**Hand-over after the customer visit: folding quadcopter frame**

The customer supplies parts to small firms that build camera drones. They want a bare folding quadcopter frame with landing gear. Each builder adds motors, propellers, battery and electronics. Volume is 500 a year.

**Flight and loads**
- Take-off mass up to 3 kg, including 0.5 kg of camera.
- 15 N of thrust per motor.
- Touchdown at 3 g, 88 N in all. Half of that may land on one end of the landing gear.
- Frame mass 490 g.
- Motors idle at 50 Hz and run up to 130 Hz. The frame must not resonate in that range.

**Size and handling**
- Motors 520 mm apart diagonally.
- Folded, with camera and propellers off, it goes in a case of 330 x 330 x 250 mm inside.
- Arms fold without tools or loose parts and lock both open and folded. Releasing an arm takes 20 N at most.
- A broken arm is changed in the field with hand tools.

**Must fit**
- Motors up to 60 g, on M3 screws in crosses of 16, 19 and 25 mm. Each has three 3 mm leads, which must run protected and survive folding.
- Camera mounts that clamp on two 10 mm round bars at 60 mm centres, with 140 mm clear beneath.
- An 11.1 V battery, strapped on, feeding four speed controllers with 48 A in all. The frame includes the power distribution, on the customer's 45 mm square hole pattern.

It is used outdoors, on grass and in damp air.

**Cost:** €160 works cost per kit, tooling spread over three years.

**Our means:** milling, turning, routing, sheet cutting and printing in house, with the usual outside sources for moulding, casting, finishing, springs, rubber, circuit boards and composites. Our own machines don't cut carbon fibre. It can be bought in cut to length, or cut to shape at a higher price.

# The design

**What the brief loads**

At 3 kg each motor hovers at 7.4 N, so 15 N is twice hover. A 3 g touchdown puts 44 N on each side of the landing gear, and in the worst case on one end of it.

**Getting 520 mm into a 330 mm case**

1. **The arms fold down.** Neighbouring motors stand 368 mm apart, so fixed arms don't fit the case. Arms that swing sideways would have pivots 149 mm apart on each side and reach about 180 mm, so they would have to pass each other at different heights. Arms that fold up would put the thrust on the latch. Folding down lets thrust press each arm against a solid stop.

2. **The pivots sit 105.5 mm from the centre and 193 mm above the floor.** The folded arm reaches 182 mm below its pivot and clears the floor by nearly 12 mm. Pivots much further in would need longer arms, which would touch the ground.

3. **Open arms rise 5°.** The motor faces then stand 222 mm up, above the top plate at 214 mm. Level arms would put them at 209 mm. The tilt costs 0.4% of the lift.

**A stop for thrust, a latch for everything else**

4. **Two plates 28 mm apart hold the hinges.** Thrust acts 183 mm outboard of the hinge screws, so each plate carries about 15 × 183 / 28 = 98 N in its own plane. A single plate would have to take that moment in bending.

5. **The socket's shoulder meets the front of two milled cheeks.** The moment at the pivot is 15 N × 156 mm = 2.35 N m. Contact reaches 7 mm above the pivot, so the stop and the 4 mm pivot pin each see about 330 N. Cheeks and socket are 7075-T6.

6. **A sprung cross pin locks the arm.** It only stops the arm dropping. With 0.1 kg taken at the motor, 3 g gives 0.46 N m, or 40 N on the pin 11.7 mm behind the pivot. The locking flat slopes 5°, so that load pushes the pin back with 3.5 N. Two stainless springs hold it with 5.6 N (0.37 N/mm each, compressed 7.5 mm). Plain spring steel would give 6.3 N, but it rusts. Fully pulled they give 11.1 N. A loose locking pin would be simpler, but the brief rules out loose parts.

7. **The same pin locks the folded arm.** It drops into a notch in each prong, 5.2 mm further out. The springs are nearly relaxed there and give only 1.7 N.

8. **The motor leads run inside.** They pass through the tube, a 13 mm throat in the socket, and between prongs 10.2 mm apart. Three 3 mm leads fit there side by side.

**Stiff arms and cheap plates**

9. **The arms are bought carbon tubes, 16 mm outside and 14 mm inside.** Bending stress at the socket is 15 × 125 / 166 = 11 MPa, so stiffness decides. A 10 mm tube with the same wall has less than a quarter of the bending stiffness.

10. **The plates are not carbon.** Carbon cut to shape outside would make the bottom plate lighter and the others stiffer, but it costs more, and the kit isn't costed yet. The bottom plate takes the legs' bending and is 1.2 mm 7075-T6, laser cut. The top and motor plates are lightly loaded and are 1.5 mm phenolic laminate, routed in house.

11. **Each motor sits on a box clamped round the tube.** Two identical plates and four identical clamp halves make one box. That is 8,000 halves a year from one small mould, which serves the cost aim better than milling. The motor plate's slots cover M3 crosses from 16 to 25 mm.

**Landing without tipping**

12. **The legs are fixed and splay 24°.** Folding legs would add joints, and the case has room without them. The skids stand 270 mm apart. With the deck 183 mm up, the frame tips sideways at about 36°; plumb legs from the same mounts would tip at 18°. The price is 44 N × 77 mm = 3.4 N m into the plate at each leg.

13. **The skids are 10 mm carbon tubes.** With 44 N near one end, stress at the tee is 44 × 106 / 58 = 80 MPa. Foam sleeves soften the contact, and rubber caps close the ends.

14. **The camera bars are 10 mm carbon tubes in rubber grommets.** They slide with an estimated 65 N, still to be tested, so the camera can be balanced fore and aft.

**Sharing 48 A above a metal plate**

15. **A circuit board replaces a soldered harness.** It has four pads along each edge and two for the battery. The bottom plate conducts, so the board stands on 5 mm nylon spacers.

**Making**
- Milled: cheeks. Turned and milled: sockets, anchors. Turned: pivots, knobs. Latch pins are sawn from 4 mm bar, then tapped and milled.
- Moulded in PA6-GF30: motor clamps, leg mounts, skid tees, rail hangers. The first three have draft and coring.
- Sawn and grooved: foam sleeves. Made to order: springs, circuit boards.
- Bought: tubes, grommets, caps, inserts, guide rods, spacers, fuses with in-line holders, braided sleeve. All screws are M2.5, so few keys are needed.
- Stop, slot and lock faces are held to 0.02 mm from the pivot.

**Assembly and service**
1. Thread the guide rods through anchor and springs, and press them into the latch pin.
2. Press the pivot into one cheek. Add socket, latch, second cheek and knobs.
3. Build the motor boxes on the arm tubes, and the legs with their skids.
4. Fit board, hinges, leg mounts, legs and hangers to the bottom plate, then the top plate.
5. Pinch the arms in their sockets with the motor faces level across the arm. Slide in the camera bars.
6. Pack the fuse in its holder and a length of 8 mm braided sleeve. With the battery unplugged, the builder solders the holder into the board's plus lead, right behind the battery plug, so that it guards every battery used. He slips a piece of sleeve over each motor's leads.

To change an arm, unplug and draw out the leads, loosen the socket's pinch screw and move the motor box to a new tube.

**Check against the brief**
- 15 N thrust: to be tested. The tube sees 11 MPa, where carbon tube bears hundreds. The pivot bends at about 165 N × 3.65 mm / 6 mm³ = 100 MPa, against a yield near 240 MPa. The small stop contacts need proof.
- 3 g touchdown: to be tested. In an even landing the bottom plate is estimated at 174 MPa, against a yield near 500 MPa. The one-ended landing and the nylon joints are unproven. The first adds 44 N × 124 mm = 5.5 N m at one leg, which must be worked out for plate and mount.
- 3 kg take-off with 0.5 kg camera: to be tested with the two above.
- 490 g: missed. The parts add up to about 557 g. A carbon bottom plate would take back only about 20 g. Will the customer accept the extra 67 g, and what the side walls and fuse below add, as battery lost from the 3 kg?
- No resonance from 50 to 130 Hz: missed at idle by estimate. The arms lie near 160 Hz, but the body twists near 51 Hz. Side walls must join neighbouring cheeks between the plates, inboard of the latch knobs. The arms flex too, so just to reach 130 Hz the body itself must be (1/51² − 1/160²) / (1/130² − 1/160²) = 17.2 times as stiff in twist; whether walls under a windowed laminate top plate can pass that must be calculated, then tested.
- 520 mm diagonal: met, 2 × (105.5 + 154.5) = 520 mm.
- Case: met, 290 x 271 x 215 mm folded, in 330 x 330 x 250 mm. That leaves about 35 mm for a battery left on top.
- 140 mm under the bars: met, 158 mm at the hangers.
- No tools or loose parts: met, the latch is captive and pulled by its knobs.
- Locked both ways: met open, with 5.6 N of spring against 3.5 N; not shown folded. The folded lock is light and may open if knocked, so its springs need more preload, within the 20 N for release, and then a knock test.
- Release within 20 N: 11.1 N from the springs as drawn; the stronger ones and friction to be tested.
- Motor, camera bar and board patterns: met, with slots for 16 to 25 mm crosses, bars at 60 mm and board holes at 45 mm. The tube stands in the way of a straight key, so the builder opens the box to fit the motor.
- Leads: protection met, wear from folding to be tested. They run inside from the tube's outer end to the centre body. The short loop from motor to tube would be exposed, so the braided sleeve in the kit covers it.
- Arm change with hand tools: met for the tube, if the builder puts plugs on the motor leads within reach of the top plate's middle window. The side walls will close the way in from the side. A broken socket is still open: its pivot is pressed in, so the whole hinge must come out by its eight screws, and the side walls must be drawn to allow that.
- Strapped battery: met. A 25 mm strap passes through two windows in the top plate, each 38 mm long on its shorter side.
- 48 A: heating to be tested with the side walls fitted. The board has no fuse, and a shorted battery can start a fire. So the kit includes one for the board's plus lead, rated 48 / 0.8 = 60 A.
- Outdoors: to be tested. Springs, nuts, washers and screws are stainless. Blackened steel would need oil, and damp air would still rust it.
- €160: not costed. In-house plates, cut-to-length tubes and repeated mouldings serve it, but the sum, with the moulds spread over 1,500 kits, must be done before release.

One more trade-off: the latch has 0.06 mm of play in all, which is 0.8 mm at the motor when thrust is off. Thrust takes it up in flight.

**Not ready to fly: a body that twists at idle**

The model below still lacks the side walls and the stronger latch springs. They must be in it before release, and the tests above passed.

design.py (build123d, millimetres) builds the pieces and their assembly, and ends with product, the parts list, where each made piece names the folder of its shop programs. Its other words: bodies: what moves as one, the first standing still; joins: how the copies of a body hold; joints: a tree, each at 0 in the pose drawn; after: joints that move first; holds_by: the pair that keeps a setting, or hand, or load; stops: copies that meet at the end of a range; springs: their two ends; order: each copy with the way it comes from, and how far; show: about six seconds of the product at work; carries: the load of its use; yearly: how many are made in a year; spec: the ratings, loads, sizes and flows of such a product; drives: what moves each axis; tools: tool points with their payload; tolerances: datums, sizes and fits that matter, by piece. Part 1 of 2:

FILE: design.py
import math

from build123d import *


# ---- Whole frame
WHEELBASE = 520
ARMS = 4
ARM_TILT = 5  # a locked arm rises by this angle
FOLD = 90 + ARM_TILT  # a folded arm hangs plumb
DRAFT = 1

# ---- M2.5 screws throughout: 0.25 N m in metal, 0.08 N m of clamping torque through nylon
SCREW_D, SCREW_PITCH, TAP_DRILL, CLEAR_D = 2.5, 0.45, 2.05, 2.8
TAP_DEPTH, DRILL_DEPTH, DRILL_POINT = 5.5, 6.5, 118  # blind threads
HEAD_D, HEAD_H, KEY_AF = 4.5, 2.5, 2
PAN_D, PAN_H = 5, 2.1
BUTTON_D, BUTTON_H, BUTTON_KEY_AF = 4.7, 1.4, 1.5
NUT_AF, NUT_H, NUT_CROWN_D, NUT_CROWN_H = 5, 2.3, 4.7, 1.2  # DIN 985 type; each screw stands two pitches or more out of its nylon ring
WASHER_D, WASHER_BORE, WASHER_T = 6, 2.7, 0.5
INSERT_HOLE_D, INSERT_KNURL_D, INSERT_L = 3.5, 3.9, 4  # the knurl melts 0.2 a side into the wall of the hole
INSERT_HEAD_D, INSERT_HEAD_T = 5, 0.5
PLATE_SCREW_L, PINCH_SCREW_L, JOINT_SCREW_L, BOX_SCREW_L, PAN_SCREW_L = 6, 8, 14, 32, 5

# ---- Plates and tubes
LAMINATE, PLATE_T = "phenolic laminate", 1.5
BOTTOM_ALLOY, BOTTOM_T = "aluminium 7075-T6", 1.2
CARBON_DENSITY = 1.55e-3  # g/mm3
TUBE_D, THIN_TUBE_D = 16, 10
TUBE_WALL, TUBE_EDGE = 1, 0.4
ARM_TUBE_L, LEG_TUBE_L, SKID_L, RAIL_L = 168, 170, 268, 265

# ---- Centre plates: x across the skids, y along them
PLATE_W, PLATE_CORNER, PLATE_CORNER_R, PLATE_GAP = 156, 91, 8, 28
SLOT_W, WINDOW_R, SPARE_HOLE_D = 3, 1.2, 3
LONG_SLOT_AT, LONG_SLOT_L = 58, 64
EDGE_SLOT_AT, EDGE_SLOT_L, EDGE_SLOT_PITCH = 68.5, 35, 41
SPRING_WINDOW_AT, SPRING_WINDOW = 79, (8, 9)
TOP_WINDOW = (58, 42)
SHORT_SLOT_L, SHORT_SLOT_PITCH = 18, 28.5
AERIAL_HOLE_D, AERIAL_HOLE_AT = 6, (14.3, 71.5)
TIE_SLOT, TIE_SLOT_AT, TIE_SLOT_PITCH = (11, 5), 46, 18
RAY_SLOT_AT, RAY_SLOT_L = 52, 26
STRAP_WINDOW = [(37, -19, 1.2), (45, -24, 1.2), (45, -4, 2), (48.5, 0, 2), (45, 4, 2), (45, 24, 1.2), (37, 19, 1.2)]
TOP_HOLES = [(0, 33), (34, 26), (52, 23)]
HUB_HOLE_D, LEG_HOLE_D, BOTTOM_HOLE_AT = 12, 15, 34.5
SECTOR = [(11, 4, 1.2), (31, 4, 1.2), (29.5, 12, 12), (25.5, 18.5, 1.2)]
LEAD_WINDOW = [(-14, 38, 1.5), (0, 41, 40), (14, 38, 1.5), (14, 48, 1.5), (-14, 48, 1.5)]
NOSE_MARK = [(4, 48, 2), (0, 52, 1.2), (-4, 48, 2)]
RAY_WINDOW = [(42, -5.5, 1.2), (60, 0, 1.2), (42, 5.5, 1.2)]
SIDE_WINDOW = [(60, 23, 1.2), (71, 25, 1.2), (66, 38, 1.2)]

# ---- Hinge: x outward from the pivot, up from the pivot
PIVOT_AT, PIVOT_UP = 105.5, 9
PIN_D, PIN_PLAY = 4, 0.04  # shanks of pivot, latch and anchor
PIVOT_PRESS, PIVOT_SEAT_L = 0.03, 4  # the pivot is pressed into the cheek under its head, so that its screw can be tightened
CHEEK_T, CHEEK_PITCH, CHEEK_EDGE = 4.5, 20, 0.2
CHEEK_IN, CHEEK_OUT = (CHEEK_PITCH - CHEEK_T) / 2, (CHEEK_PITCH + CHEEK_T) / 2
CHEEK_BACK, CHEEK_FOOT, CHEEK_TOP = -42, -13, PLATE_GAP - PIVOT_UP
CHEEK_SCREWS = (-39, -19)
STOP_AT = 6  # pivot to the socket's shoulder, and to both stop faces of a cheek
NOSE_R, NOSE_FACE_TOP = 6.5, 11
CHEEK_CREST = [(2.5, 13.5, 2), (-2, 13.5, 3), (-5, 12.5, 3), (-14.5, 12.5, 3), (-14.5, CHEEK_TOP, 0.6)]
NOTCH_TO, NOTCH_LOW, NOTCH_HIGH, POCKET_R = -35, -3, 10, 1.6
UPPER_WINDOW = [(-34, 9.5, 3), (-22, 9.5, 3), (-22, 17, 3), (-34, 17, 3)]
LOWER_WINDOW = [(-31, -7, 1.6), (-22, -7, 1.6), (-22, -2.5, 1.6), (-11, -2.5, 1.6), (-11, 1.5, 1.6), (-31, 1.5, 1.6)]
CHEEK_HOLE_D, CHEEK_HOLES = 3, [(0, 7.2), (-6, -0.5)]
PIVOT_HEAD_D, PIVOT_HEAD_T, END_PLAY, LEAD_IN = 6, 0.8, 0.2, 0.3

# ---- Arm socket: x along the arm from the pivot
SOCKET_D, SOCKET_UP, SOCKET_SEAT, SOCKET_END, SOCKET_PLAY, SOCKET_MOUTH = 19, 2, 12, 31, 0.1, 0.5
HEEL_R = 4  # the shoulder's lower corners are squared, to stop the folded arm
RING_AT, RING_W, RING_DEPTH, SEAM_DEPTH = 9, 0.6, 0.4, 0.2
SIGHT_AT, SIGHT_D = 17, 2.5
THROAT_D, THROAT_AT = 13, 4.5  # the motor leads leave through it, and pass under the pivot and between the prongs
COLLAR_L, LUG_W, LUG_DROP, LUG_ROOT_R = 6, 8, 12, 1.6
SLIT_W, SLIT_SAW_D, SLIT_TO, SLIT_FLOOR = 1, 32, 21, 7
FORK_PLAY = 0.3
FORK_W = 2 * CHEEK_IN - FORK_PLAY
FORK_GAP, FORK_TO = 10.2, 8
PRONG_TOP, PRONG_LOW = 7.5, SOCKET_UP - SOCKET_D / 2
CAM_AT, CAM_R, TIP_R = (-2, 2), 13, 0.5  # the prongs' round belly cams the latch pin back between its two seats

# ---- Latch
LATCH_UP, LATCH_SLOT_W, LATCH_FRONT, LATCH_PULL, LATCH_EDGE = 5.5, 4.1, -6.2, 7.5, 0.2
LATCH_AT, LATCH_FOLDED = -11.7, -6.5  # the pin's seats, with the arm open and folded
LOCK_PLAY, NOTCH_PLAY = 0.03, 0.2  # round the seated pin: to the slot's roof, the flat and the hook; to the far side of the notch
LOCK_TOLERANCE = 0.02  # of the stop, slot and lock faces from the pivot: the play takes up their whole stack
LATCH_L = 2 * (CHEEK_OUT + END_PLAY)
TILT_SIN, TILT_COS = math.sin(math.radians(ARM_TILT)), math.cos(math.radians(ARM_TILT))
FLAT_UP = LATCH_UP * TILT_COS - LATCH_AT * TILT_SIN - PIN_D / 2 - LOCK_PLAY  # open: the prongs' flat lies under the pin
STEP_AT = LATCH_AT * TILT_COS + LATCH_UP * TILT_SIN + PIN_D / 2  # a step stops the pin before it can wedge on that flat
HOOK_AT = -LATCH_UP - PIN_D / 2 - LOCK_PLAY  # folded: the pin drops into a notch, under a hook
ANCHOR_AT, ANCHOR_D = -31, 6  # the cross bar behind the springs
SEAT_W, SEAT_UP = 10, 1.4  # flats that seat the springs
ROD_D, ROD_L, ROD_PITCH, ROD_HOLE_D, ROD_PRESS, ROD_SUNK = 2, 30, 5, 2.3, 0.02, 0.5  # spring guides, pressed into the latch pin
ROD_HEAD_D, ROD_HEAD_T = 3.2, 0.8  # their heads keep springs and anchor captive
SPRING_D, SPRING_WIRE, SPRING_COILS, SPRING_FREE = 3.9, 0.4, 14, 24
SPRING_L = LATCH_AT - ANCHOR_AT - 2 * SEAT_UP
KNOB_D, KNOB_L, KNOB_RECESS_D, KNOB_RECESS = 8.5, 8.5, 5.5, 4
WAIST_AT, WAIST_D, WAIST_R = 3, 6.4, 2

# ---- Motor box: x along the arm from the rotor axis
BOX_GAP = 23.5
BOX_SCREWS_X, BOX_SCREW_PITCH = (-21.5, 19.5), 22
CLAMP_W, CLAMP_T, CLAMP_SPLIT = 28, 5.5, 0.5
CLAMP_CORE, CLAMP_CORE_AT, CLAMP_CORE_DEPTH, CLAMP_WALL = (7, 2.4), 4.6, 7, 1.5  # coring under the motor plates
MOTOR_PLATE_HALF = [(-24.3, 14, 2.8), (0, 16, 20), (22.3, 14, 2.8)]
MOTOR_PLATE_BOW, MOTOR_PLATE_HEEL = (26.5, 0, 30), (-22.8, 0, 30)
MOTOR_HOLE_D, MOTOR_SLOT_W, MOTOR_BOLTS = 9, 3.1, (16, 25)  # M3 cross of 22xx outrunners: 16, 19 and 25 mm
WIRE_WINDOW_AT, WIRE_WINDOW = -16, (4.5, 9)
BOW_SLOT = [(19.5, -7.5, 1.2), (22.8, -7.5, 1.2), (24.2, 0, 20), (22.8, 7.5, 1.2), (19.5, 7.5, 1.2)]
MOTOR_AT = (WHEELBASE / 2 - PIVOT_AT + (SOCKET_UP + BOX_GAP / 2 + PLATE_T) * TILT_SIN) / TILT_COS

# ---- Landing gear
LEG_AT, LEG_SPLAY = 58, 24
FLANGE, FLANGE_SHIFT, FLANGE_T, FLANGE_CORNER, FLANGE_SCREWS = (35, 37), 2, 4.4, 2, (28, 30)
FLANGE_CORES, FLANGE_CORE_DEPTH, FLANGE_CORE_R = [(13.3, (4.5, 15)), (13.2, (6.5, 16))], 2.3, 1.5  # coring under the plate, between ribs to the inserts
BARREL_AF, BARREL_FACE, BARREL_L, BARREL_SEAT, BARREL_THROAT_D = 21, 9, 28, 5.5, 13
BARREL_VEE, BARREL_VEE_DEPTH = (8, 9), 1
BOSS_D, BOSS_H, BOSS_OUT, BOSSES_AT, BARREL_SLIT = 7.5, 4.2, 14.5, (11, 23), 1.4
GUSSET, GUSSET_T = [(9, -3), (15.5, -10), (9, -22)], 2
TEE_L, TEE_D, TEE_BARREL_D, TEE_H, TEE_SEAT, TEE_SLIT = 36, 14, 20, 30, 14, 1.1
TEE_RIM_D, TEE_RIM_H, TEE_TAPER_H = 21.5, 3, 13
EAR_D, EAR_OUT, EAR_AT, TEE_SCREW_AT, NUT_TRAP_AF = 7, 14, 26, 9.5, 5.2
TEE_CORE, TEE_CORE_OUT, TEE_CORE_DEPTH = (2.4, 7), 5.8, 7  # coring beside the middle screw
TEE_MARK_D, TEE_MARK_DEPTH, TEE_MARK_OUT, TEE_MARK_UP = 4.5, 0.45, 13, 18  # seats of the ejector pins
FOAM_D, FOAM_L, FOAM_FROM, FOAM_RINGS, FOAM_GROOVE_W, FOAM_GROOVE_D, FOAM_EDGE = 20, 102, 22, 6, 3.15, 16.5, 1.2
CAP_D, CAP_L, CAP_END, CAP_R = 12.4, 11, 1.5, 3
LEG_PLAY, SKID_GRIP = 0.15, 0.08  # the legs slide into their seats, while the skid springs its sleeve open
STRETCH, FOAM_STRETCH = 0.4, 1  # interference of the caps and of the grommets in their eyes, and of the foam

# ---- Payload rails: 10 mm tubes on 60 mm centres, the usual gimbal mount
RAIL_PITCH, RAIL_DROP = 60, 15
HANGER_W, HANGER_T, HANGER_EYE_D, HANGER_SCREW_PITCH, HANGER_PITCH = 19, 4.5, 14, 12, 90
GROMMET_D, GROMMET_LIP = 16, 1.5
GROMMET_BORE = 9.85  # a rail slides in its two grommets with about 65 N

# ---- Power board: 45 mm square mounting pattern
BOARD_W, BOARD_T, BOARD_R, BOARD_HOLE_D, BOARD_SCREWS, BOARD_SPARES = 50, 1.6, 1.5, 15, 45, 34
PAD_W, PAD_HOLE_D, PAD_PITCH, PAD_AT = 5, 2.4, 8, 21.7
INLET_W, INLET_HOLE_D, INLET_AT = 5.6, 3, [(-15, 4), (-15, 11.5)]
SPACER_D, SPACER_L = 5, 5

LEG_SPAN = BARREL_SEAT + LEG_TUBE_L + TEE_SEAT
BOTTOM_Z = FOAM_D / 2 + LEG_SPAN * math.cos(math.radians(LEG_SPLAY))
DECK_Z = BOTTOM_Z + BOTTOM_T
TOP_Z = DECK_Z + PLATE_GAP

SIDES = (1, -1)
UP = (Align.CENTER, Align.CENTER, Align.MIN)
DOWN = (Align.CENTER, Align.CENTER, Align.MAX)
SLOPE = math.tan(math.radians(DRAFT))


def outline(corners):
    """A polygon through corners (x, y, radius)."""
    area = sum(a[0] * b[1] - b[0] * a[1] for a, b in zip(corners, corners[1:] + corners[:1]))
    with BuildSketch() as sketch:
        Polygon(*[c[:2] for c in (corners if area > 0 else corners[::-1])], align=None)
        for x, y, radius in corners:
            if radius:
                fillet(sketch.vertices().sort_by_distance((x, y, 0))[0], radius)
    return sketch.sketch


def flipped(corners):
    """The corners mirrored in the x axis, in reverse order."""
    return [(x, -y, radius) for x, y, radius in corners[::-1]]


def blind_thread():
    """The room of a blind M2.5 hole that goes down from z = 0."""
    with BuildPart() as hole:
        Cylinder(SCREW_D / 2, TAP_DEPTH, align=DOWN)
        Cylinder(TAP_DRILL / 2, DRILL_DEPTH, align=DOWN)
        with Locations((0, 0, -DRILL_DEPTH)):
            Cone(0, TAP_DRILL / 2, TAP_DRILL / 2 / math.tan(math.radians(DRILL_POINT / 2)), align=DOWN)
    return hole.part


# ---------------------------------------------------------------- centre plates
def plate_blank():
    """What both centre plates share: the outline, the long slots and the seats of the four hinges."""
    with BuildSketch() as sketch:
        Rectangle(PLATE_W, PLATE_W)
        Rectangle(2 * PLATE_CORNER, 2 * PLATE_CORNER, rotation=45, mode=Mode.INTERSECT)
        fillet(sketch.vertices(), PLATE_CORNER_R)
        with PolarLocations(LONG_SLOT_AT, 2, start_angle=90):
            SlotOverall(LONG_SLOT_L, SLOT_W, rotation=90, mode=Mode.SUBTRACT)
        with PolarLocations(SPRING_WINDOW_AT, ARMS, start_angle=45):
            RectangleRounded(*SPRING_WINDOW, WINDOW_R, mode=Mode.SUBTRACT)
        with PolarLocations(PIVOT_AT, ARMS, start_angle=45):
            with Locations(*[(x, side * CHEEK_PITCH / 2) for x in CHEEK_SCREWS for side in SIDES]):
                Circle(CLEAR_D / 2, mode=Mode.SUBTRACT)
    return sketch.sketch


def make_top_plate():
    blank, strap_window = plate_blank(), outline(STRAP_WINDOW)
    with BuildPart() as plate:
        with BuildSketch():
            add(blank)
            RectangleRounded(*TOP_WINDOW, WINDOW_R, mode=Mode.SUBTRACT)
            with PolarLocations(0, 2):
                add(strap_window, mode=Mode.SUBTRACT)
                with Locations((LONG_SLOT_AT, 0)):
                    SlotOverall(LONG_SLOT_L, SLOT_W, rotation=90, mode=Mode.SUBTRACT)
                with Locations((EDGE_SLOT_AT, 0)), GridLocations(0, EDGE_SLOT_PITCH, 1, 2):
                    SlotOverall(EDGE_SLOT_L, SLOT_W, rotation=90, mode=Mode.SUBTRACT)
            with GridLocations(SHORT_SLOT_PITCH, 2 * EDGE_SLOT_AT, 3, 2):
                SlotOverall(SHORT_SLOT_L, SLOT_W, mode=Mode.SUBTRACT)
            with GridLocations(TIE_SLOT_PITCH, 2 * TIE_SLOT_AT, 3, 2):
                SlotOverall(*TIE_SLOT, mode=Mode.SUBTRACT)
            with PolarLocations(RAY_SLOT_AT, ARMS, start_angle=45):
                SlotOverall(RAY_SLOT_L, SLOT_W, mode=Mode.SUBTRACT)
            with GridLocations(2 * AERIAL_HOLE_AT[0], 2 * AERIAL_HOLE_AT[1], 2, 2):
                Circle(AERIAL_HOLE_D / 2, mode=Mode.SUBTRACT)
            with Locations(*{(i * x, k * y) for x, y in TOP_HOLES for i in SIDES for k in SIDES}):
                Circle(SPARE_HOLE_D / 2, mode=Mode.SUBTRACT)
        extrude(amount=PLATE_T)
    return plate.part


def make_bottom_plate():
    blank, ray_window = plate_blank(), outline(RAY_WINDOW)
    sectors = [outline(SECTOR), outline(flipped(SECTOR))]
    side_windows = [outline(SIDE_WINDOW), outline(flipped(SIDE_WINDOW))]
    lead_windows = [outline(LEAD_WINDOW), outline(flipped(LEAD_WINDOW[:4] + NOSE_MARK + LEAD_WINDOW[4:]))]
    with BuildPart() as plate:
        with BuildSketch():
            add(blank)
            Circle(HUB_HOLE_D / 2, mode=Mode.SUBTRACT)
            add(lead_windows, mode=Mode.SUBTRACT)
            with PolarLocations(0, ARMS):
                add(sectors, mode=Mode.SUBTRACT)
            with PolarLocations(0, ARMS, start_angle=45):
                add(ray_window, mode=Mode.SUBTRACT)
            with PolarLocations(0, 2):
                add(side_windows, mode=Mode.SUBTRACT)
            with GridLocations(EDGE_SLOT_PITCH, 2 * EDGE_SLOT_AT, 2, 2):
                SlotOverall(EDGE_SLOT_L, SLOT_W, mode=Mode.SUBTRACT)
            with PolarLocations(BOTTOM_HOLE_AT, 2, start_angle=90):
                Circle(SPARE_HOLE_D / 2, mode=Mode.SUBTRACT)
            with PolarLocations(LEG_AT, 2):
                Circle(LEG_HOLE_D / 2, mode=Mode.SUBTRACT)
                with Locations((FLANGE_SHIFT, 0)), GridLocations(*FLANGE_SCREWS, 2, 2):
                    Circle(CLEAR_D / 2, mode=Mode.SUBTRACT)
            with GridLocations(RAIL_PITCH, HANGER_PITCH, 2, 2), GridLocations(HANGER_SCREW_PITCH, 0, 2, 1):
                Circle(CLEAR_D / 2, mode=Mode.SUBTRACT)
            with GridLocations(BOARD_SCREWS, BOARD_SCREWS, 2, 2):
                Circle(CLEAR_D / 2, mode=Mode.SUBTRACT)
        extrude(amount=BOTTOM_T)
    return plate.part


# ---------------------------------------------------------------- hinge
def cheek_face():
    """The side of a cheek. Its leaning front stops the open arm, its underside the folded one."""
    front = [((STOP_AT - y * TILT_SIN) / TILT_COS, y, radius) for y, radius in ((-STOP_AT, NOSE_R), (NOSE_FACE_TOP, 2))]
    notch = [(CHEEK_BACK, NOTCH_HIGH, 1), (NOTCH_TO, NOTCH_HIGH, POCKET_R), (NOTCH_TO, NOTCH_LOW, POCKET_R), (CHEEK_BACK, NOTCH_LOW, 1)]
    rim = outline([(CHEEK_BACK, -PIVOT_UP, 0.6), (CHEEK_FOOT, -PIVOT_UP, 0.6), (CHEEK_FOOT, -STOP_AT, 2), *front, *CHEEK_CREST, (CHEEK_BACK, CHEEK_TOP, 0.6), *notch])
    windows = [outline(UPPER_WINDOW), outline(LOWER_WINDOW)]
    slot_play = (LATCH_SLOT_W - PIN_D) / 2
    slot_drop = slot_play - LOCK_PLAY
    slot_back = LATCH_AT - LATCH_PULL + math.sqrt(slot_play**2 - slot_drop**2)
    with BuildSketch() as side:
        add(rim)
        add(windows, mode=Mode.SUBTRACT)
        with Locations(((slot_back + LATCH_FRONT) / 2, LATCH_UP - slot_drop)):
            SlotCenterToCenter(LATCH_FRONT - slot_back, LATCH_SLOT_W, mode=Mode.SUBTRACT)
        with Locations((0, 0), (ANCHOR_AT, LATCH_UP)):
            Circle(PIN_D / 2, mode=Mode.SUBTRACT)
        with Locations(*CHEEK_HOLES):
            Circle(CHEEK_HOLE_D / 2, mode=Mode.SUBTRACT)
    return side.sketch


FOOT_THREADS = list(zip(CHEEK_SCREWS, (PIVOT_UP + NOTCH_LOW, PIVOT_UP + LOWER_WINDOW[2][1])))  # place and length; they run through


def make_hinge_cheek():
    side, thread = cheek_face(), blind_thread()
    with BuildPart() as cheek:
        extrude(side, amount=CHEEK_T)
        layers = cheek.edges().group_by(Axis.Z)
        chamfer(layers[0] + layers[-1], CHEEK_EDGE)
        with Locations(*[Location((x, CHEEK_TOP, CHEEK_T / 2), (-90, 0, 0)) for x in CHEEK_SCREWS]):
            add(thread, mode=Mode.SUBTRACT)
        for x, length in FOOT_THREADS:
            with Locations(Location((x, -PIVOT_UP, CHEEK_T / 2), (90, 0, 0))):
                Cylinder(SCREW_D / 2, length + 1, align=DOWN, mode=Mode.SUBTRACT)
    return cheek.part


def belly_at(height, radius=CAM_R):
    return CAM_AT[0] - math.sqrt(radius**2 - (height - CAM_AT[1]) ** 2), height


def prong_face():
    """The side of a prong: flat and step lock the open arm, notch and hook the folded one."""
    tip, heel = belly_at(FLAT_UP), belly_at(PRONG_LOW)
    notch_front, notch_floor = PIN_D / 2 + NOTCH_PLAY - LATCH_UP, LATCH_FOLDED + PIN_D / 2
    corners = [(*heel, 2 * TIP_R), (HOOK_AT, PRONG_LOW, LEAD_IN), (HOOK_AT, notch_floor, POCKET_R), (notch_front, notch_floor, POCKET_R), (notch_front, PRONG_LOW, TIP_R),
               (STOP_AT, PRONG_LOW, 0), (STOP_AT, PRONG_TOP, 0), (STEP_AT, PRONG_TOP, 0), (STEP_AT, FLAT_UP, POCKET_R), (*tip, TIP_R)]
    with BuildSketch() as side:
        with BuildLine():
            Polyline(*[corner[:2] for corner in corners])
            RadiusArc(tip, heel, -CAM_R)
        make_face()
        for x, y, radius in corners:
            if radius:
                fillet(side.vertices().sort_by_distance((x, y, 0))[0], radius)
    return side.sketch


def shoulder_face():
    """The shoulder that meets the cheeks at both ends of the swing, seen along the arm."""
    radius = SOCKET_D / 2
    with BuildSketch() as end:
        with BuildLine():
            crown = CenterArc((0, 0), radius, 0, 180)
            FilletPolyline(crown @ 1, (-radius, -radius), (radius, -radius), crown @ 0, radius=HEEL_R)
        make_face()
    return end.sketch


def collar_face():
    """The pinch collar with its lug, seen along the arm."""
    with BuildSketch() as end:
        Circle(SOCKET_D / 2)
        Rectangle(LUG_W, LUG_DROP + COLLAR_L / 2, align=(Align.CENTER, Align.MAX))
        fillet(end.vertices().filter_by(lambda v: -SOCKET_D / 2 < v.Y < -1), LUG_ROOT_R)
    return end.sketch


def fork_gap():
    """The room between the prongs, open at the back."""
    back = CAM_AT[0] - CAM_R - FORK_GAP
    with BuildSketch() as plan:
        with Locations(((back + FORK_TO) / 2, 0)):
            SlotOverall(FORK_TO - back, FORK_GAP)
    return plan.sketch


SEAM_AT = SOCKET_END - COLLAR_L - (SLIT_W + RING_W) / 2


def make_arm_socket():
    prong, shoulder, collar, gap = prong_face(), shoulder_face(), collar_face(), fork_gap()
    along = Plane((0, 0, SOCKET_UP), x_dir=(0, 1, 0), z_dir=(1, 0, 0))
    collar_from, lug_at = SOCKET_END - COLLAR_L, (SOCKET_END - COLLAR_L / 2, SOCKET_UP - LUG_DROP)
    bore = (TUBE_D + SOCKET_PLAY) / 2
    with BuildPart() as socket:
        # Tail, shoulder, ring groove, barrel with its seam, and the collar with its round-ended lug
        extrude(Plane.XZ * prong, amount=FORK_W / 2, both=True)
        extrude(along.offset(STOP_AT) * shoulder, amount=RING_AT - STOP_AT)
        with Locations(along.offset(RING_AT)):
            Cylinder(SOCKET_D / 2 - RING_DEPTH, RING_W, align=UP)
        with Locations(along.offset(collar_from)):
            Cylinder(SOCKET_D / 2, collar_from - RING_AT - RING_W, align=DOWN)
        with BuildSketch(along.offset(SEAM_AT)):
            Circle(SOCKET_D)
            Circle(SOCKET_D / 2 - SEAM_DEPTH, mode=Mode.SUBTRACT)
        extrude(amount=RING_W, mode=Mode.SUBTRACT)
        extrude(along.offset(collar_from) * collar, amount=COLLAR_L)
        with BuildSketch(Plane.XZ):
            with Locations(lug_at):
                Rectangle(2 * COLLAR_L, COLLAR_L, align=(Align.CENTER, Align.MAX))
                Circle(COLLAR_L / 2, mode=Mode.SUBTRACT)
        extrude(amount=LUG_W, both=True, mode=Mode.SUBTRACT)
        # Seat for the 16 mm tube, and the way for the motor leads
        with Locations(along.offset(SOCKET_END)):
            Cylinder(bore, SOCKET_END - SOCKET_SEAT, align=DOWN, mode=Mode.SUBTRACT)
            Cone(bore - SOCKET_MOUTH, bore + SOCKET_MOUTH, 2 * SOCKET_MOUTH, align=DOWN, mode=Mode.SUBTRACT)
            Cylinder(THROAT_D / 2, SOCKET_END - THROAT_AT, align=DOWN, mode=Mode.SUBTRACT)
        with Locations(along.offset(SOCKET_SEAT)):
            Cone(THROAT_D / 2, THROAT_D / 2 + SOCKET_MOUTH, SOCKET_MOUTH, align=DOWN, mode=Mode.SUBTRACT)
        extrude(gap, amount=SOCKET_D, both=True, mode=Mode.SUBTRACT)
        # Slits that free the collar
        with Locations((collar_from, 0, SOCKET_UP)):
            Box(SLIT_W, 2 * SOCKET_D, SOCKET_D, align=(Align.MAX, Align.CENTER, Align.MAX), mode=Mode.SUBTRACT)
        with BuildSketch(Plane.XZ):
            with Locations((SLIT_TO + SLIT_SAW_D / 2, SOCKET_UP - SLIT_FLOOR - SLIT_SAW_D / 2)):
                SlotCenterToCenter(SLIT_SAW_D, SLIT_SAW_D)
        extrude(amount=SLIT_W / 2, both=True, mode=Mode.SUBTRACT)
        # Pivot, sight holes and the pinch screw's hole
        with BuildSketch(Plane.XZ):
            Circle(PIN_D / 2)
            with Locations((SIGHT_AT, SOCKET_UP)):
                Circle(SIGHT_D / 2)
            with Locations(lug_at):
                Circle(SCREW_D / 2)
        extrude(amount=SOCKET_D, both=True, mode=Mode.SUBTRACT)
        with BuildSketch(Plane.XZ):
            with Locations(lug_at):
                Circle(CLEAR_D / 2)
        extrude(amount=LUG_W, mode=Mode.SUBTRACT)
    return socket.part


PIVOT_L = 2 * CHEEK_OUT + END_PLAY


def make_pivot_pin():
    thread = blind_thread()
    with BuildPart() as pin:
        Cylinder((PIN_D - PIN_PLAY) / 2, PIVOT_L, align=UP)
        chamfer(pin.edges().sort_by(Axis.Z)[-1], LEAD_IN)
        Cylinder((PIN_D + PIVOT_PRESS) / 2, PIVOT_SEAT_L, align=UP)
        with Locations((0, 0, PIVOT_SEAT_L)):
            Cone((PIN_D + PIVOT_PRESS) / 2, (PIN_D - PIN_PLAY) / 2, LEAD_IN, align=UP)
        Cylinder(PIVOT_HEAD_D / 2, PIVOT_HEAD_T, align=DOWN)
        with Locations((0, 0, PIVOT_L)):
            add(thread, mode=Mode.SUBTRACT)
    return pin.part


def make_latch_pin():
    thread = blind_thread()
    with BuildPart() as pin:
        Cylinder(PIN_D / 2, LATCH_L, rotation=(0, 90, 0))
        chamfer(pin.edges().filter_by(GeomType.CIRCLE), LATCH_EDGE)
        with Locations(*[Location((side * LATCH_L / 2, 0, 0), (0, side * 90, 0)) for side in SIDES]):
            add(thread, mode=Mode.SUBTRACT)
        with Locations((0, 0, SEAT_UP)):
            Box(SEAT_W, PIN_D, PIN_D, align=UP, mode=Mode.SUBTRACT)
        with GridLocations(ROD_PITCH, 0, 2, 1):
            Hole(ROD_D / 2)
    return pin.part


ANCHOR_L = 2 * (CHEEK_OUT - END_PLAY)


def make_spring_anchor():
    """It sets the gap between the cheeks and takes the thrust of the springs."""
    thread = blind_thread()
    with BuildPart() as anchor:
        Cylinder((PIN_D - PIN_PLAY) / 2, ANCHOR_L, rotation=(0, 90, 0))
        chamfer(anchor.edges().filter_by(GeomType.CIRCLE), LEAD_IN)
        Cylinder(ANCHOR_D / 2, 2 * CHEEK_IN, rotation=(0, 90, 0))
        with Locations(*[Location((side * ANCHOR_L / 2, 0, 0), (0, side * 90, 0)) for side in SIDES]):
            add(thread, mode=Mode.SUBTRACT)
        with Locations((0, 0, SEAT_UP)):
            Box(SEAT_W, ANCHOR_D, ANCHOR_D, align=UP, mode=Mode.SUBTRACT)
        with GridLocations(ROD_PITCH, 0, 2, 1):
            Hole(ROD_HOLE_D / 2)
    return anchor.part


def make_latch_knob():
    with BuildPart() as knob:
        Cylinder(KNOB_D / 2, KNOB_L, align=UP)
        chamfer(knob.edges().filter_by(GeomType.CIRCLE), LEAD_IN)
        with Locations((0, 0, WAIST_AT)):
            Torus(WAIST_D / 2 + WAIST_R, WAIST_R, mode=Mode.SUBTRACT)
        with Locations((0, 0, KNOB_L)):
            CounterBoreHole(CLEAR_D / 2, KNOB_RECESS_D / 2, KNOB_RECESS)
    return knob.part


def tube(d, wall, length):
    with BuildPart() as part:
        with BuildSketch():
            Circle(d / 2)
            Circle(d / 2 - wall, mode=Mode.SUBTRACT)
        extrude(amount=length)
    return part.part


def carbon_tube(d, length):
    with BuildPart() as part:
        Cylinder(d / 2, length, align=UP)
        chamfer(part.edges().filter_by(GeomType.CIRCLE), TUBE_EDGE)
        Hole(d / 2 - TUBE_WALL)
    return part.part


def make_latch_spring():
    """The envelope of the coil, with the latch locked."""
    return tube(SPRING_D, SPRING_WIRE, SPRING_L)


# ---------------------------------------------------------------- arms
def make_arm_tube():
    return carbon_tube(TUBE_D, ARM_TUBE_L)


def make_motor_plate():
    rim = outline([*MOTOR_PLATE_HALF, MOTOR_PLATE_BOW, *flipped(MOTOR_PLATE_HALF), MOTOR_PLATE_HEEL])
    bow_slot = outline(BOW_SLOT)
    with BuildPart() as plate:
        with BuildSketch():
            add(rim)
            add(bow_slot, mode=Mode.SUBTRACT)
            Circle(MOTOR_HOLE_D / 2, mode=Mode.SUBTRACT)
            with PolarLocations(sum(MOTOR_BOLTS) / 4, 4, start_angle=45):
                SlotCenterToCenter((MOTOR_BOLTS[1] - MOTOR_BOLTS[0]) / 2, MOTOR_SLOT_W, mode=Mode.SUBTRACT)
            with Locations((WIRE_WINDOW_AT, 0)):
                RectangleRounded(*WIRE_WINDOW, WINDOW_R, mode=Mode.SUBTRACT)
            with Locations(*[(x, side * BOX_SCREW_PITCH / 2) for x in BOX_SCREWS_X for side in SIDES]):
                Circle(CLEAR_D / 2, mode=Mode.SUBTRACT)
        extrude(amount=PLATE_T)
    return plate.part


CLAMP_H = (BOX_GAP - CLAMP_SPLIT) / 2


def clamp_coring():
    """Two pockets that leave an even wall under the tube's seat."""
    with BuildPart() as pockets:
        with BuildSketch():
            with GridLocations(0, 2 * CLAMP_CORE_AT, 1, 2):
                RectangleRounded(*CLAMP_CORE, CLAMP_WALL / 2, rotation=90)
        extrude(amount=CLAMP_CORE_DEPTH, taper=DRAFT)
        with Locations((0, 0, BOX_GAP / 2)):
            Cylinder(TUBE_D / 2 + CLAMP_WALL, CLAMP_T, rotation=(0, 90, 0), mode=Mode.SUBTRACT)
    return pockets.part


def make_motor_clamp():
    """One half of a tube clamp; it stands on the face that meets the motor plate."""
    coring = clamp_coring()
    with BuildPart() as clamp:
        with BuildSketch():
            Rectangle(CLAMP_T, CLAMP_W)
        extrude(amount=CLAMP_H, taper=DRAFT * 0.6)
        with Locations((0, 0, BOX_GAP / 2)):
            Cylinder(TUBE_D / 2, 2 * CLAMP_T, rotation=(0, 90, 0), mode=Mode.SUBTRACT)
        with GridLocations(0, BOX_SCREW_PITCH, 1, 2):
            Cone(CLEAR_D / 2 + CLAMP_H * SLOPE * 0.6, CLEAR_D / 2, CLAMP_H, align=UP, mode=Mode.SUBTRACT)
        add(coring, mode=Mode.SUBTRACT)
    return clamp.part


# ---------------------------------------------------------------- landing gear
LEG_PLANE = Plane.XY.rotated((0, -LEG_SPLAY, 0))  # z runs up the leg
LEG_BORE, SKID_BORE = TUBE_D + LEG_PLAY, THIN_TUBE_D - SKID_GRIP


def slit_face(width, length):
    """A moulded slit that runs along x and widens toward its mouth."""
    mouth = width / 2 + length * SLOPE * 0.6
    with BuildSketch() as slit:
        Polygon((0, -width / 2), (length, -mouth), (length, mouth), (0, width / 2), align=None)
    return slit.sketch


def leg_slit():
    """The room of the leg mount's slit, between its pinch bosses."""
    section = Plane(LEG_PLANE.offset(-BARREL_SEAT).origin, x_dir=-LEG_PLANE.z_dir, z_dir=LEG_PLANE.x_dir) * slit_face(BARREL_SLIT, BARREL_L)
    with BuildPart() as slit:
        extrude(section, amount=-2 * BOSS_OUT)
    return slit.part


def leg_moulding():
    """Flange and pinch barrel; the origin is where the leg's axis meets the bottom plate."""
    wide, long, flat, face = FLANGE[0] / 2, FLANGE[1] / 2, BARREL_AF / 2, BARREL_FACE / 2
    side = Plane(LEG_PLANE.origin, x_dir=LEG_PLANE.x_dir, z_dir=(0, -1, 0))  # y runs up the leg
    quarter = [(wide + long * SLOPE, 0), (wide, long - FLANGE_CORNER), (wide - FLANGE_CORNER, long)]
    facets = [(flat + face * SLOPE, 0), (flat, face), (face, flat)]
    plans = []
    for corners in (quarter, facets):
        half = corners + [(-x, y) for x, y in corners[::-1]]
        plans.append(half + [(x, -y) for x, y in half[-2:0:-1]])
    slit = leg_slit()
    with BuildPart() as mount:
        # Flange, drafted from its middle
        with BuildSketch(Plane((FLANGE_SHIFT, 0, 0))):
            Polygon(*plans[0], align=None)
        extrude(amount=-FLANGE_T)
        with BuildSketch(Plane.YZ):
            Polygon((0, -FLANGE_T), (2 * long, 2 * long * SLOPE - FLANGE_T), (2 * long, 1), (-2 * long, 1), (-2 * long, 2 * long * SLOPE - FLANGE_T), align=None)
        extrude(amount=FLANGE[0], both=True, mode=Mode.INTERSECT)
        # Faceted barrel with its gusset and two pinch bosses
        with BuildSketch(LEG_PLANE.offset(-BARREL_L)):
            Polygon(*plans[1], align=None)
        extrude(amount=BARREL_L + flat)
        with BuildSketch(side):
            Polygon(*GUSSET[::-1], align=None)
        extrude(amount=GUSSET_T / 2, both=True)
        with BuildSketch(side):
            with Locations(*[(-BOSS_OUT + BOSS_D / 2, -at) for at in BOSSES_AT]):
                SlotCenterToCenter(BOSS_D, BOSS_D)
        extrude(amount=BOSS_H, both=True, taper=DRAFT)
        split(bisect_by=Plane.XY, keep=Keep.BOTTOM)
        for way in SIDES:
            with BuildSketch(side.offset(way * flat)):
                with Locations((0, -BARREL_L)):
                    Polygon((-BARREL_VEE[0], -BARREL_VEE[1]), (BARREL_VEE[0], -BARREL_VEE[1]), (0, BARREL_VEE[1]), align=None)
            extrude(amount=BARREL_VEE_DEPTH, both=True, mode=Mode.SUBTRACT)
        # Coring, drawn along the leg's axis
        lean = FLANGE_CORE_DEPTH * math.tan(math.radians(LEG_SPLAY))
        for k, (out, size) in enumerate(FLANGE_CORES):
            for angle in (90 * k, 90 * k + 180):
                for depth, shift in ((0, -lean / 2), (FLANGE_CORE_DEPTH, lean / 2)):
                    with BuildSketch(Plane((FLANGE_SHIFT + shift, 0, -depth))):
                        with PolarLocations(out, 1, start_angle=angle):
                            RectangleRounded(*(width - 4 * depth * SLOPE for width in size), FLANGE_CORE_R)
                loft(mode=Mode.SUBTRACT)
        # Seat for the 16 mm tube, throat and slit
        with Locations(LEG_PLANE.offset(-BARREL_SEAT)):
            Cylinder(LEG_BORE / 2, BARREL_L, align=DOWN, mode=Mode.SUBTRACT)
            Cone(BARREL_THROAT_D / 2, BARREL_THROAT_D / 2 - flat * SLOPE, flat, align=UP, mode=Mode.SUBTRACT)
        add(slit, mode=Mode.SUBTRACT)
        with Locations(LEG_PLANE.offset(-BARREL_L)):
            Cone(LEG_BORE / 2 + LEAD_IN, LEG_BORE / 2 - LEAD_IN, 2 * LEAD_IN, align=UP, mode=Mode.SUBTRACT)
        with Locations(side), Locations(*[(-BOSS_OUT, -at) for at in BOSSES_AT]):
            Cylinder(CLEAR_D / 2, BARREL_AF, mode=Mode.SUBTRACT)
    return mount.part


INSERT_HOLES = [(FLANGE_SHIFT + i * FLANGE_SCREWS[0] / 2, k * FLANGE_SCREWS[1] / 2) for i in SIDES for k in SIDES]
INSERT_SEAT = FLANGE_T - FLANGE_SCREWS[1] / 2 * SLOPE  # the inserts go in from below: their heads trap the flange against the plate


def make_leg_mount():
    moulding = leg_moulding()
    with BuildPart() as mount:
        add(moulding)
        with Locations(*INSERT_HOLES):
            Cylinder(INSERT_HOLE_D / 2, FLANGE_T, align=DOWN, mode=Mode.SUBTRACT)
    return mount.part


def make_leg_tube():
    return carbon_tube(TUBE_D, LEG_TUBE_L)


TEE_SCREWS = [(-EAR_OUT, EAR_AT), (EAR_OUT, EAR_AT), (0, TEE_SCREW_AT)]
TEE_MARKS = [(-TEE_MARK_OUT, 0, TEE_D / 2), (TEE_MARK_OUT, 0, TEE_D / 2), (0, TEE_MARK_UP, TEE_BARREL_D / 2)]


def make_skid_tee():
    """x along the skid, y up the leg. One slit runs down to the skid, so that three screws pinch both tubes."""
    barrel, slit = TEE_BARREL_D / 2, Plane.YZ * slit_face(TEE_SLIT, TEE_H)
    with BuildPart() as tee:
        # Leg barrel, tapering into the skid sleeve
        with BuildSketch(Plane.XY):
            Polygon((0, 0), (barrel, 0), (barrel, TEE_H - TEE_RIM_H - 1), (TEE_RIM_D / 2, TEE_H - TEE_RIM_H), (TEE_RIM_D / 2, TEE_H), (0, TEE_H), align=None)
        revolve(axis=Axis.Y)
        with BuildSketch(Plane.YZ):
            Polygon((-1, TEE_D / 2 - 1), (TEE_TAPER_H, barrel + 0.2), (-1, TEE_D), align=None)
            mirror(about=Plane.XZ)
        extrude(amount=TEE_BARREL_D, both=True, mode=Mode.SUBTRACT)
        Cylinder(TEE_D / 2, TEE_L, rotation=(0, 90, 0))
        with BuildSketch(Plane.XY):
            with Locations((0, EAR_AT)):
                SlotCenterToCenter(2 * EAR_OUT, EAR_D)
        extrude(amount=BOSS_H, both=True, taper=DRAFT)
        for x, y, height in TEE_MARKS:
            with BuildSketch(Plane.XY.offset(height - TEE_MARK_DEPTH)):
                with Locations((x, y)):
                    Circle(TEE_MARK_D / 2)
            extrude(amount=2 * TEE_MARK_DEPTH, taper=-DRAFT, mode=Mode.SUBTRACT)
        # Seats for the 10 mm skid and the 16 mm leg, coring and slit
        Cylinder(SKID_BORE / 2, TEE_L, rotation=(0, 90, 0), mode=Mode.SUBTRACT)
        with Locations(*[Location((side * TEE_L / 2, 0, 0), (0, -side * 90, 0)) for side in SIDES]):
            Cone(SKID_BORE / 2 + LEAD_IN, SKID_BORE / 2 - LEAD_IN, 2 * LEAD_IN, align=UP, mode=Mode.SUBTRACT)
        seat = Plane.XZ.offset(-TEE_SEAT)
        with Locations(seat):
            Cylinder(LEG_BORE / 2, TEE_H, align=DOWN, mode=Mode.SUBTRACT)
        with Locations(Plane.XZ.offset(-TEE_H)):
            Cone(LEG_BORE / 2 + LEAD_IN, LEG_BORE / 2 - LEAD_IN, 2 * LEAD_IN, align=UP, mode=Mode.SUBTRACT)
        with BuildSketch(seat):
            with GridLocations(2 * TEE_CORE_OUT, 0, 2, 1):
                Rectangle(*TEE_CORE)
        extrude(amount=TEE_CORE_DEPTH, taper=DRAFT, mode=Mode.SUBTRACT)
        extrude(slit, amount=TEE_L / 2, both=True, mode=Mode.SUBTRACT)
        # Screw holes; either middle pocket takes the head or traps the nut
        with Locations(*TEE_SCREWS):
            Cylinder(CLEAR_D / 2, TEE_BARREL_D, mode=Mode.SUBTRACT)
        for face in (Plane.XY, -Plane.XY):
            with BuildSketch(face.offset(BOSS_H).shift_origin((0, TEE_SCREW_AT, BOSS_H * face.z_dir.Z))):
                RegularPolygon(NUT_TRAP_AF / 2, 6, major_radius=False)
            extrude(amount=barrel, taper=-DRAFT, mode=Mode.SUBTRACT)
    return tee.part


def make_skid_tube():
    return carbon_tube(THIN_TUBE_D, SKID_L)


FOAM_GROOVES = [FOAM_L * n / FOAM_RINGS for n in range(1, FOAM_RINGS)]


def make_foam_sleeve():
    with BuildPart() as sleeve:
        with BuildSketch(Plane.XZ) as wall:
            with Locations(((THIN_TUBE_D - FOAM_STRETCH) / 2, 0)):
                Rectangle((FOAM_D - THIN_TUBE_D + FOAM_STRETCH) / 2, FOAM_L, align=Align.MIN)
            with Locations(*[(FOAM_GROOVE_D / 2, at) for at in FOAM_GROOVES]):
                Rectangle(FOAM_D, FOAM_GROOVE_W, align=(Align.MIN, Align.CENTER), mode=Mode.SUBTRACT)
            fillet(wall.vertices().group_by(Axis.X)[-1], FOAM_EDGE)
        revolve(axis=Axis.Z)
    return sleeve.part


def make_skid_cap():
    with BuildPart() as cap:
        Cylinder(CAP_D / 2, CAP_L, align=UP)
        fillet(cap.edges().sort_by(Axis.Z)[-1], CAP_R)
        Cylinder((THIN_TUBE_D - STRETCH) / 2, CAP_L - CAP_END, align=UP, mode=Mode.SUBTRACT)
    return cap.part


# ---------------------------------------------------------------- rails and board
def make_rail_tube():
    return carbon_tube(THIN_TUBE_D, RAIL_L)


def hanger_moulding():
    with BuildPart() as hanger:
        with BuildSketch() as side:
            Circle(HANGER_W / 2)
            Rectangle(HANGER_W, RAIL_DROP, align=(Align.CENTER, Align.MIN))
            fillet(side.vertices().group_by(Axis.Y)[-1], 2 * CHEEK_EDGE)
            Circle(HANGER_EYE_D / 2, mode=Mode.SUBTRACT)
        extrude(amount=HANGER_T)
        layers = hanger.edges().group_by(Axis.Z)
        chamfer(layers[0] + layers[-1], CHEEK_EDGE)
    return hanger.part


def make_rail_hanger():
    moulding, thread = hanger_moulding(), blind_thread()
    with BuildPart() as hanger:
        add(moulding)
        with Locations(*[Location((way * HANGER_SCREW_PITCH / 2, RAIL_DROP, HANGER_T / 2), (-90, 0, 0)) for way in SIDES]):
            add(thread, mode=Mode.SUBTRACT)
    return hanger.part


def make_grommet():
    with BuildPart() as grommet:
        Cylinder(GROMMET_D / 2, HANGER_T + 2 * GROMMET_LIP)
        fillet(grommet.edges().filter_by(GeomType.CIRCLE), GROMMET_LIP * 0.6)
        Cylinder(GROMMET_D, HANGER_T, mode=Mode.SUBTRACT)
        Cylinder((HANGER_EYE_D + STRETCH) / 2, HANGER_T)
        Hole(GROMMET_BORE / 2)
    return grommet.part


PAD_ROW = [(n - 1.5) * PAD_PITCH for n in range(4)]  # minus, plus, plus, minus along each edge


def make_power_board():
    with BuildPart() as board:
        with BuildSketch():
            RectangleRounded(BOARD_W, BOARD_W, BOARD_R)
            Circle(BOARD_HOLE_D / 2, mode=Mode.SUBTRACT)
            for pitch in (BOARD_SCREWS, BOARD_SPARES):
                with GridLocations(pitch, pitch, 2, 2):
                    Circle(CLEAR_D / 2, mode=Mode.SUBTRACT)
            with PolarLocations(PAD_AT, 4), Locations(*[(0, y) for y in PAD_ROW]):
                Circle(PAD_HOLE_D / 2, mode=Mode.SUBTRACT)
            with Locations(*INLET_AT):
                Circle(INLET_HOLE_D / 2, mode=Mode.SUBTRACT)
        extrude(amount=BOARD_T)
    return board.part


def make_board_spacer():
    return tube(SPACER_D, (SPACER_D - CLEAR_D) / 2, SPACER_L)


# ---------------------------------------------------------------- standard parts
def make_cap_screw(length):
    with BuildPart() as screw:
        Cylinder(HEAD_D / 2, HEAD_H, align=UP)
        Cylinder(SCREW_D / 2, length, align=DOWN)
        ends = screw.edges().filter_by(GeomType.CIRCLE).sort_by(Axis.Z)
        chamfer([ends[0], ends[-1]], 0.25)
        with BuildSketch(Plane.XY.offset(HEAD_H)):
            RegularPolygon(KEY_AF / 2, 6, major_radius=False)
        extrude(amount=-HEAD_H * 0.55, mode=Mode.SUBTRACT)
    return screw.part


def make_button_screw():
    with BuildPart() as screw:
        Cylinder(BUTTON_D / 2, BUTTON_H, align=UP)
        fillet(screw.edges().sort_by(Axis.Z)[-1], BUTTON_H * 0.85)
        Cylinder(SCREW_D / 2, PLATE_SCREW_L, align=DOWN)
        with BuildSketch(Plane.XY.offset(BUTTON_H)):
            RegularPolygon(BUTTON_KEY_AF / 2, 6, major_radius=False)
        extrude(amount=-BUTTON_H * 0.7, mode=Mode.SUBTRACT)
    return screw.part


def make_pan_screw():
    with BuildPart() as screw:
        Cylinder(PAN_D / 2, PAN_H, align=UP)
        fillet(screw.edges().sort_by(Axis.Z)[-1], PAN_H / 2)
        Cylinder(SCREW_D / 2, PAN_SCREW_L, align=DOWN)
        with BuildSketch(Plane.XY.offset(PAN_H)):
            with PolarLocations(0, 2, angular_range=180):
                Rectangle(SCREW_D, 0.6)
        extrude(amount=-PAN_H * 0.55, mode=Mode.SUBTRACT)
    return screw.part


def make_locknut():
    with BuildPart() as nut:
        with BuildSketch():
            RegularPolygon(NUT_AF / 2, 6, major_radius=False)
        extrude(amount=NUT_H)
        Cylinder(NUT_CROWN_D / 2, NUT_H + NUT_CROWN_H, align=UP)
        fillet(nut.edges().sort_by(Axis.Z)[-1], NUT_CROWN_H * 0.6)
        Hole(SCREW_D / 2)
    return nut.part


def make_washer():
    return tube(WASHER_D, (WASHER_D - WASHER_BORE) / 2, WASHER_T)

def make_insert():
    """Drawn at the size of its hole, without the knurl; the origin lies under its head."""
    with BuildPart() as insert:
        Cylinder(INSERT_HOLE_D / 2, INSERT_L, align=DOWN)
        Cylinder(INSERT_HEAD_D / 2, INSERT_HEAD_T, align=UP)
        Hole(SCREW_D / 2)
    return insert.part


def make_guide_rod():
    with BuildPart() as rod:
        Cylinder((ROD_D + ROD_PRESS) / 2, ROD_L, align=UP)
        chamfer(rod.edges().sort_by(Axis.Z)[-1], LEAD_IN)
        Cylinder(ROD_HEAD_D / 2, ROD_HEAD_T, align=DOWN)
    return rod.part


# ---------------------------------------------------------------- places
FLIP = Rot(180, 0, 0)
ALONG_X = Rot(0, 90, 0)
ACROSS = {side: Rot(-90 * side, 0, 0) for side in SIDES}  # z toward +y or -y
BODY = Rot(0, 0, 45)  # the arms lie along x and y, the skids between them
HINGES = [Rot(0, 0, 360 / ARMS * k) * Pos(PIVOT_AT, 0, DECK_Z + PIVOT_UP) for k in range(ARMS)]
SOCKETS = [hinge * Rot(0, -ARM_TILT, 0) for hinge in HINGES]
LATCHES = [hinge * Pos(LATCH_AT, 0, LATCH_UP) for hinge in HINGES]
ANCHORS = [hinge * Pos(ANCHOR_AT, 0, LATCH_UP) for hinge in HINGES]
BOXES = [socket * Pos(MOTOR_AT, 0, SOCKET_UP) for socket in SOCKETS]
MOUNTS = [BODY * Rot(0, 0, 180 * k) * Pos(LEG_AT, 0, BOTTOM_Z) for k in range(2)]
LEGS = [mount * Rot(0, -LEG_SPLAY, 0) for mount in MOUNTS]
TEES = [leg * Pos(0, 0, -LEG_SPAN) * Location(Plane.YZ) for leg in LEGS]
SKID_ENDS = [tee * Rot(0, 90 * side, 0) for tee in TEES for side in SIDES]
HANGERS = [BODY * Pos(i * RAIL_PITCH / 2, k * HANGER_PITCH / 2, BOTTOM_Z - RAIL_DROP) for i in SIDES for k in SIDES]
BOARD_POSTS = [BODY * Pos(i * BOARD_SCREWS / 2, k * BOARD_SCREWS / 2, DECK_Z) for i in SIDES for k in SIDES]
CHEEK_SEATS = [hinge * Pos(x, side * CHEEK_PITCH / 2, -PIVOT_UP) for hinge in HINGES for x in CHEEK_SCREWS for side in SIDES]
BOX_BOLTS = [box * Pos(x, side * BOX_SCREW_PITCH / 2, 0) for box in BOXES for x in BOX_SCREWS_X for side in SIDES]
FLANGE_BOLTS = [mount * Pos(x, y, 0) for mount in MOUNTS for x, y in INSERT_HOLES]
BOSS_BOLTS = [leg * Pos(-BOSS_OUT, 0, -at) * ACROSS[1] for leg in LEGS for at in BOSSES_AT]
TEE_BOLTS = [tee * Pos(x, y, 0) for tee in TEES for x, y in TEE_SCREWS]

if __name__ == "__main__":
    cheek, socket, pivot, anchor = make_hinge_cheek(), make_arm_socket(), make_pivot_pin(), make_spring_anchor()
    latch, knob, spring, rod = make_latch_pin(), make_latch_knob(), make_latch_spring(), make_guide_rod()
    arm, motor_plate, clamp = make_arm_tube(), make_motor_plate(), make_motor_clamp()
    mount, leg, tee, skid, foam, cap = make_leg_mount(), make_leg_tube(), make_skid_tee(), make_skid_tube(), make_foam_sleeve(), make_skid_cap()
    rail, hanger, grommet, spacer = make_rail_tube(), make_rail_hanger(), make_grommet(), make_board_spacer()
    short, pinch, joint, long = (make_cap_screw(length) for length in (PLATE_SCREW_L, PINCH_SCREW_L, JOINT_SCREW_L, BOX_SCREW_L))
    button, pan, nut, washer, insert = make_button_screw(), make_pan_screw(), make_locknut(), make_washer(), make_insert()

    assembly = Compound(children=[
        BODY * Pos(0, 0, BOTTOM_Z) * make_bottom_plate(),  # Bottom plate-1
        BODY * Pos(0, 0, TOP_Z) * make_top_plate(),  # Top plate-1
        *[at * Pos(0, y, 0) * ACROSS[-1] * cheek for at in HINGES for y in (CHEEK_OUT, -CHEEK_IN)],  # Hinge cheek
        *[at * Pos(0, 0, -BOTTOM_T) * FLIP * short for at in CHEEK_SEATS],  # Bottom screw, thread lock
        *[at * Pos(0, 0, PLATE_GAP + PLATE_T) * button for at in CHEEK_SEATS],  # Top screw, thread lock
        *[at * Pos(0, CHEEK_OUT, 0) * ACROSS[-1] * pivot for at in HINGES],  # Pivot pin
        *[at * ACROSS[-1] * Pos(0, 0, PIVOT_L - CHEEK_OUT) * washer for at in HINGES],  # Pivot washer
        *[at * ACROSS[-1] * Pos(0, 0, PIVOT_L - CHEEK_OUT + WASHER_T) * pan for at in HINGES],  # Pivot screw, thread lock
        *[at * ALONG_X * Rot(0, 0, 90) * anchor for at in ANCHORS],  # Spring anchor
        *[at * ACROSS[side] * Pos(0, 0, CHEEK_OUT) * pan for at in ANCHORS for side in SIDES],  # Anchor screw, thread lock
        *[at * Pos(SEAT_UP, side * ROD_PITCH / 2, 0) * ALONG_X * spring for at in ANCHORS for side in SIDES],  # Latch spring
        *[at * Rot(0, -90, 90) * latch for at in LATCHES],  # Latch pin
        *[at * Pos(PIN_D / 2 - ROD_SUNK - ROD_L, side * ROD_PITCH / 2, 0) * ALONG_X * rod for at in LATCHES for side in SIDES],  # Guide rod
        *[at * ACROSS[side] * Pos(0, 0, LATCH_L / 2) * knob for at in LATCHES for side in SIDES],  # Latch knob
        *[at * ACROSS[side] * Pos(0, 0, LATCH_L / 2 + KNOB_L - KNOB_RECESS) * pinch for at in LATCHES for side in SIDES],  # Knob screw, thread lock
        *[at * socket for at in SOCKETS],  # Arm socket
        *[at * Pos(SOCKET_END - COLLAR_L / 2, -LUG_W / 2, SOCKET_UP - LUG_DROP) * ACROSS[-1] * pinch for at in SOCKETS],  # Pinch screw, thread lock
        *[at * Pos(SOCKET_SEAT, 0, SOCKET_UP) * ALONG_X * arm for at in SOCKETS],  # Arm tube
        *[at * turn * Pos(x, 0, -BOX_GAP / 2) * clamp for at in BOXES for turn in (Rot(), FLIP) for x in BOX_SCREWS_X],  # Motor clamp
        *[at * Pos(0, 0, z) * motor_plate for at in BOXES for z in (-BOX_GAP / 2 - PLATE_T, BOX_GAP / 2)],  # Motor plate
        *[at * Pos(0, 0, BOX_GAP / 2 + PLATE_T) * long for at in BOX_BOLTS],  # Box screw
        *[at * FLIP * Pos(0, 0, BOX_GAP / 2 + PLATE_T) * nut for at in BOX_BOLTS],  # Box nut
        *[at * mount for at in MOUNTS],  # Leg mount
        *[at * FLIP * Pos(0, 0, INSERT_SEAT) * insert for at in FLANGE_BOLTS],  # Flange insert
        *[at * Pos(0, 0, BOTTOM_T) * button for at in FLANGE_BOLTS],  # Flange screw, thread lock
        *[at * Pos(0, 0, BOSS_H) * joint for at in BOSS_BOLTS],  # Leg screw
        *[at * FLIP * Pos(0, 0, BOSS_H) * nut for at in BOSS_BOLTS],  # Leg nut
        *[at * Pos(0, 0, -BARREL_SEAT - LEG_TUBE_L) * leg for at in LEGS],  # Leg tube
        *[at * tee for at in TEES],  # Skid tee
        *[at * Pos(0, 0, BOSS_H) * joint for at in TEE_BOLTS],  # Tee screw
        *[at * FLIP * Pos(0, 0, BOSS_H) * nut for at in TEE_BOLTS],  # Tee nut
        *[at * ALONG_X * Pos(0, 0, -SKID_L / 2) * skid for at in TEES],  # Skid tube
        *[at * Pos(0, 0, FOAM_FROM) * foam for at in SKID_ENDS],  # Foam sleeve
        *[at * Pos(0, 0, SKID_L / 2 + CAP_END - CAP_L) * cap for at in SKID_ENDS],  # Skid cap
        *[at * ACROSS[-1] * Pos(0, 0, -HANGER_T / 2) * hanger for at in HANGERS],  # Rail hanger
        *[at * Pos(side * HANGER_SCREW_PITCH / 2, 0, RAIL_DROP + BOTTOM_T) * button for at in HANGERS for side in SIDES],  # Hanger screw, thread lock
        *[at * ACROSS[1] * grommet for at in HANGERS],  # Grommet
        *[BODY * Pos(side * RAIL_PITCH / 2, -RAIL_L / 2, BOTTOM_Z - RAIL_DROP) * ACROSS[1] * rail for side in SIDES],  # Rail tube
        BODY * Pos(0, 0, DECK_Z + SPACER_L) * make_power_board(),  # Power board-1
        *[at * spacer for at in BOARD_POSTS],  # Board spacer
        *[at * Pos(0, 0, SPACER_L + BOARD_T) * joint for at in BOARD_POSTS],  # Board screw
        *[at * FLIP * Pos(0, 0, BOTTOM_T) * nut for at in BOARD_POSTS],  # Board nut
    ])


# ---------------------------------------------------------------- product
def point(place, x=0, y=0, z=0):
    return [round(v, 3) for v in (place * Pos(x, y, z)).position]


def way(place, x=0, y=0, z=0):
    return [round(v, 5) for v in (place * Pos(x, y, z)).position - place.position]


def some(piece, k, each):
    """The copies of a piece that belong to unit k, which has so many of them."""
    return [f"{piece}-{k * each + n + 1}" for n in range(each)]


def put(copies, come_from, travel):
    return {"put": copies, "from": come_from, "travel": travel}


def arm_steps(k):
    """Latch, hinge and motor box of arm k, each built on the bench."""
    n, hinge, socket = k + 1, HINGES[k], SOCKETS[k]
    back, left, right, up, down = way(hinge, x=-1), way(hinge, y=1), way(hinge, y=-1), way(socket, z=1), way(socket, z=-1)
    cheeks, knobs, clamps, plates = some("Hinge cheek", k, 2), some("Latch knob", k, 2), some("Motor clamp", k, 4), some("Motor plate", k, 2)
    knob_screws, anchor_screws = some("Knob screw, thread lock", k, 2), some("Anchor screw, thread lock", k, 2)
    return [
        # The rods pass through anchor and springs and are pressed into the pin: the latch is one captive unit
        {"group": f"latch {n}", "steps": [
            {"put": [f"Latch pin-{n}"]}, put(some("Latch spring", k, 2), back, 20), put([f"Spring anchor-{n}"], back, 20), put(some("Guide rod", k, 2), back, ROD_L + 2)]},
        # The first cheek lies in a nest; one gripper squeezes the latch to length, and lets go once the pin lies against the prongs' step
        {"group": f"hinge {n}", "steps": [
            {"put": cheeks[:1]}, put([f"Pivot pin-{n}"], left, 30), put([f"Arm socket-{n}"], right, 35),
            put([f"@latch {n}"], right, 35), put(anchor_screws[:1], left, 10), put(cheeks[1:], right, 15), put(anchor_screws[1:], right, 10),
            put([f"Pivot washer-{n}"], right, 10), put([f"Pivot screw, thread lock-{n}"], right, 10),
            put(knobs[:1], left, 10), put(knob_screws[:1], left, 15), put(knobs[1:], right, 10), put(knob_screws[1:], right, 15)]},
        {"group": f"arm {n}", "steps": [
            {"put": plates[:1]}, put(clamps[:2], up, 20), put([f"Arm tube-{n}"], up, 20), put(clamps[2:], up, 20), put(plates[1:], up, 20),
            put(some("Box screw", k, 4), up, 35), put(some("Box nut", k, 4), down, 10)]},
    ]
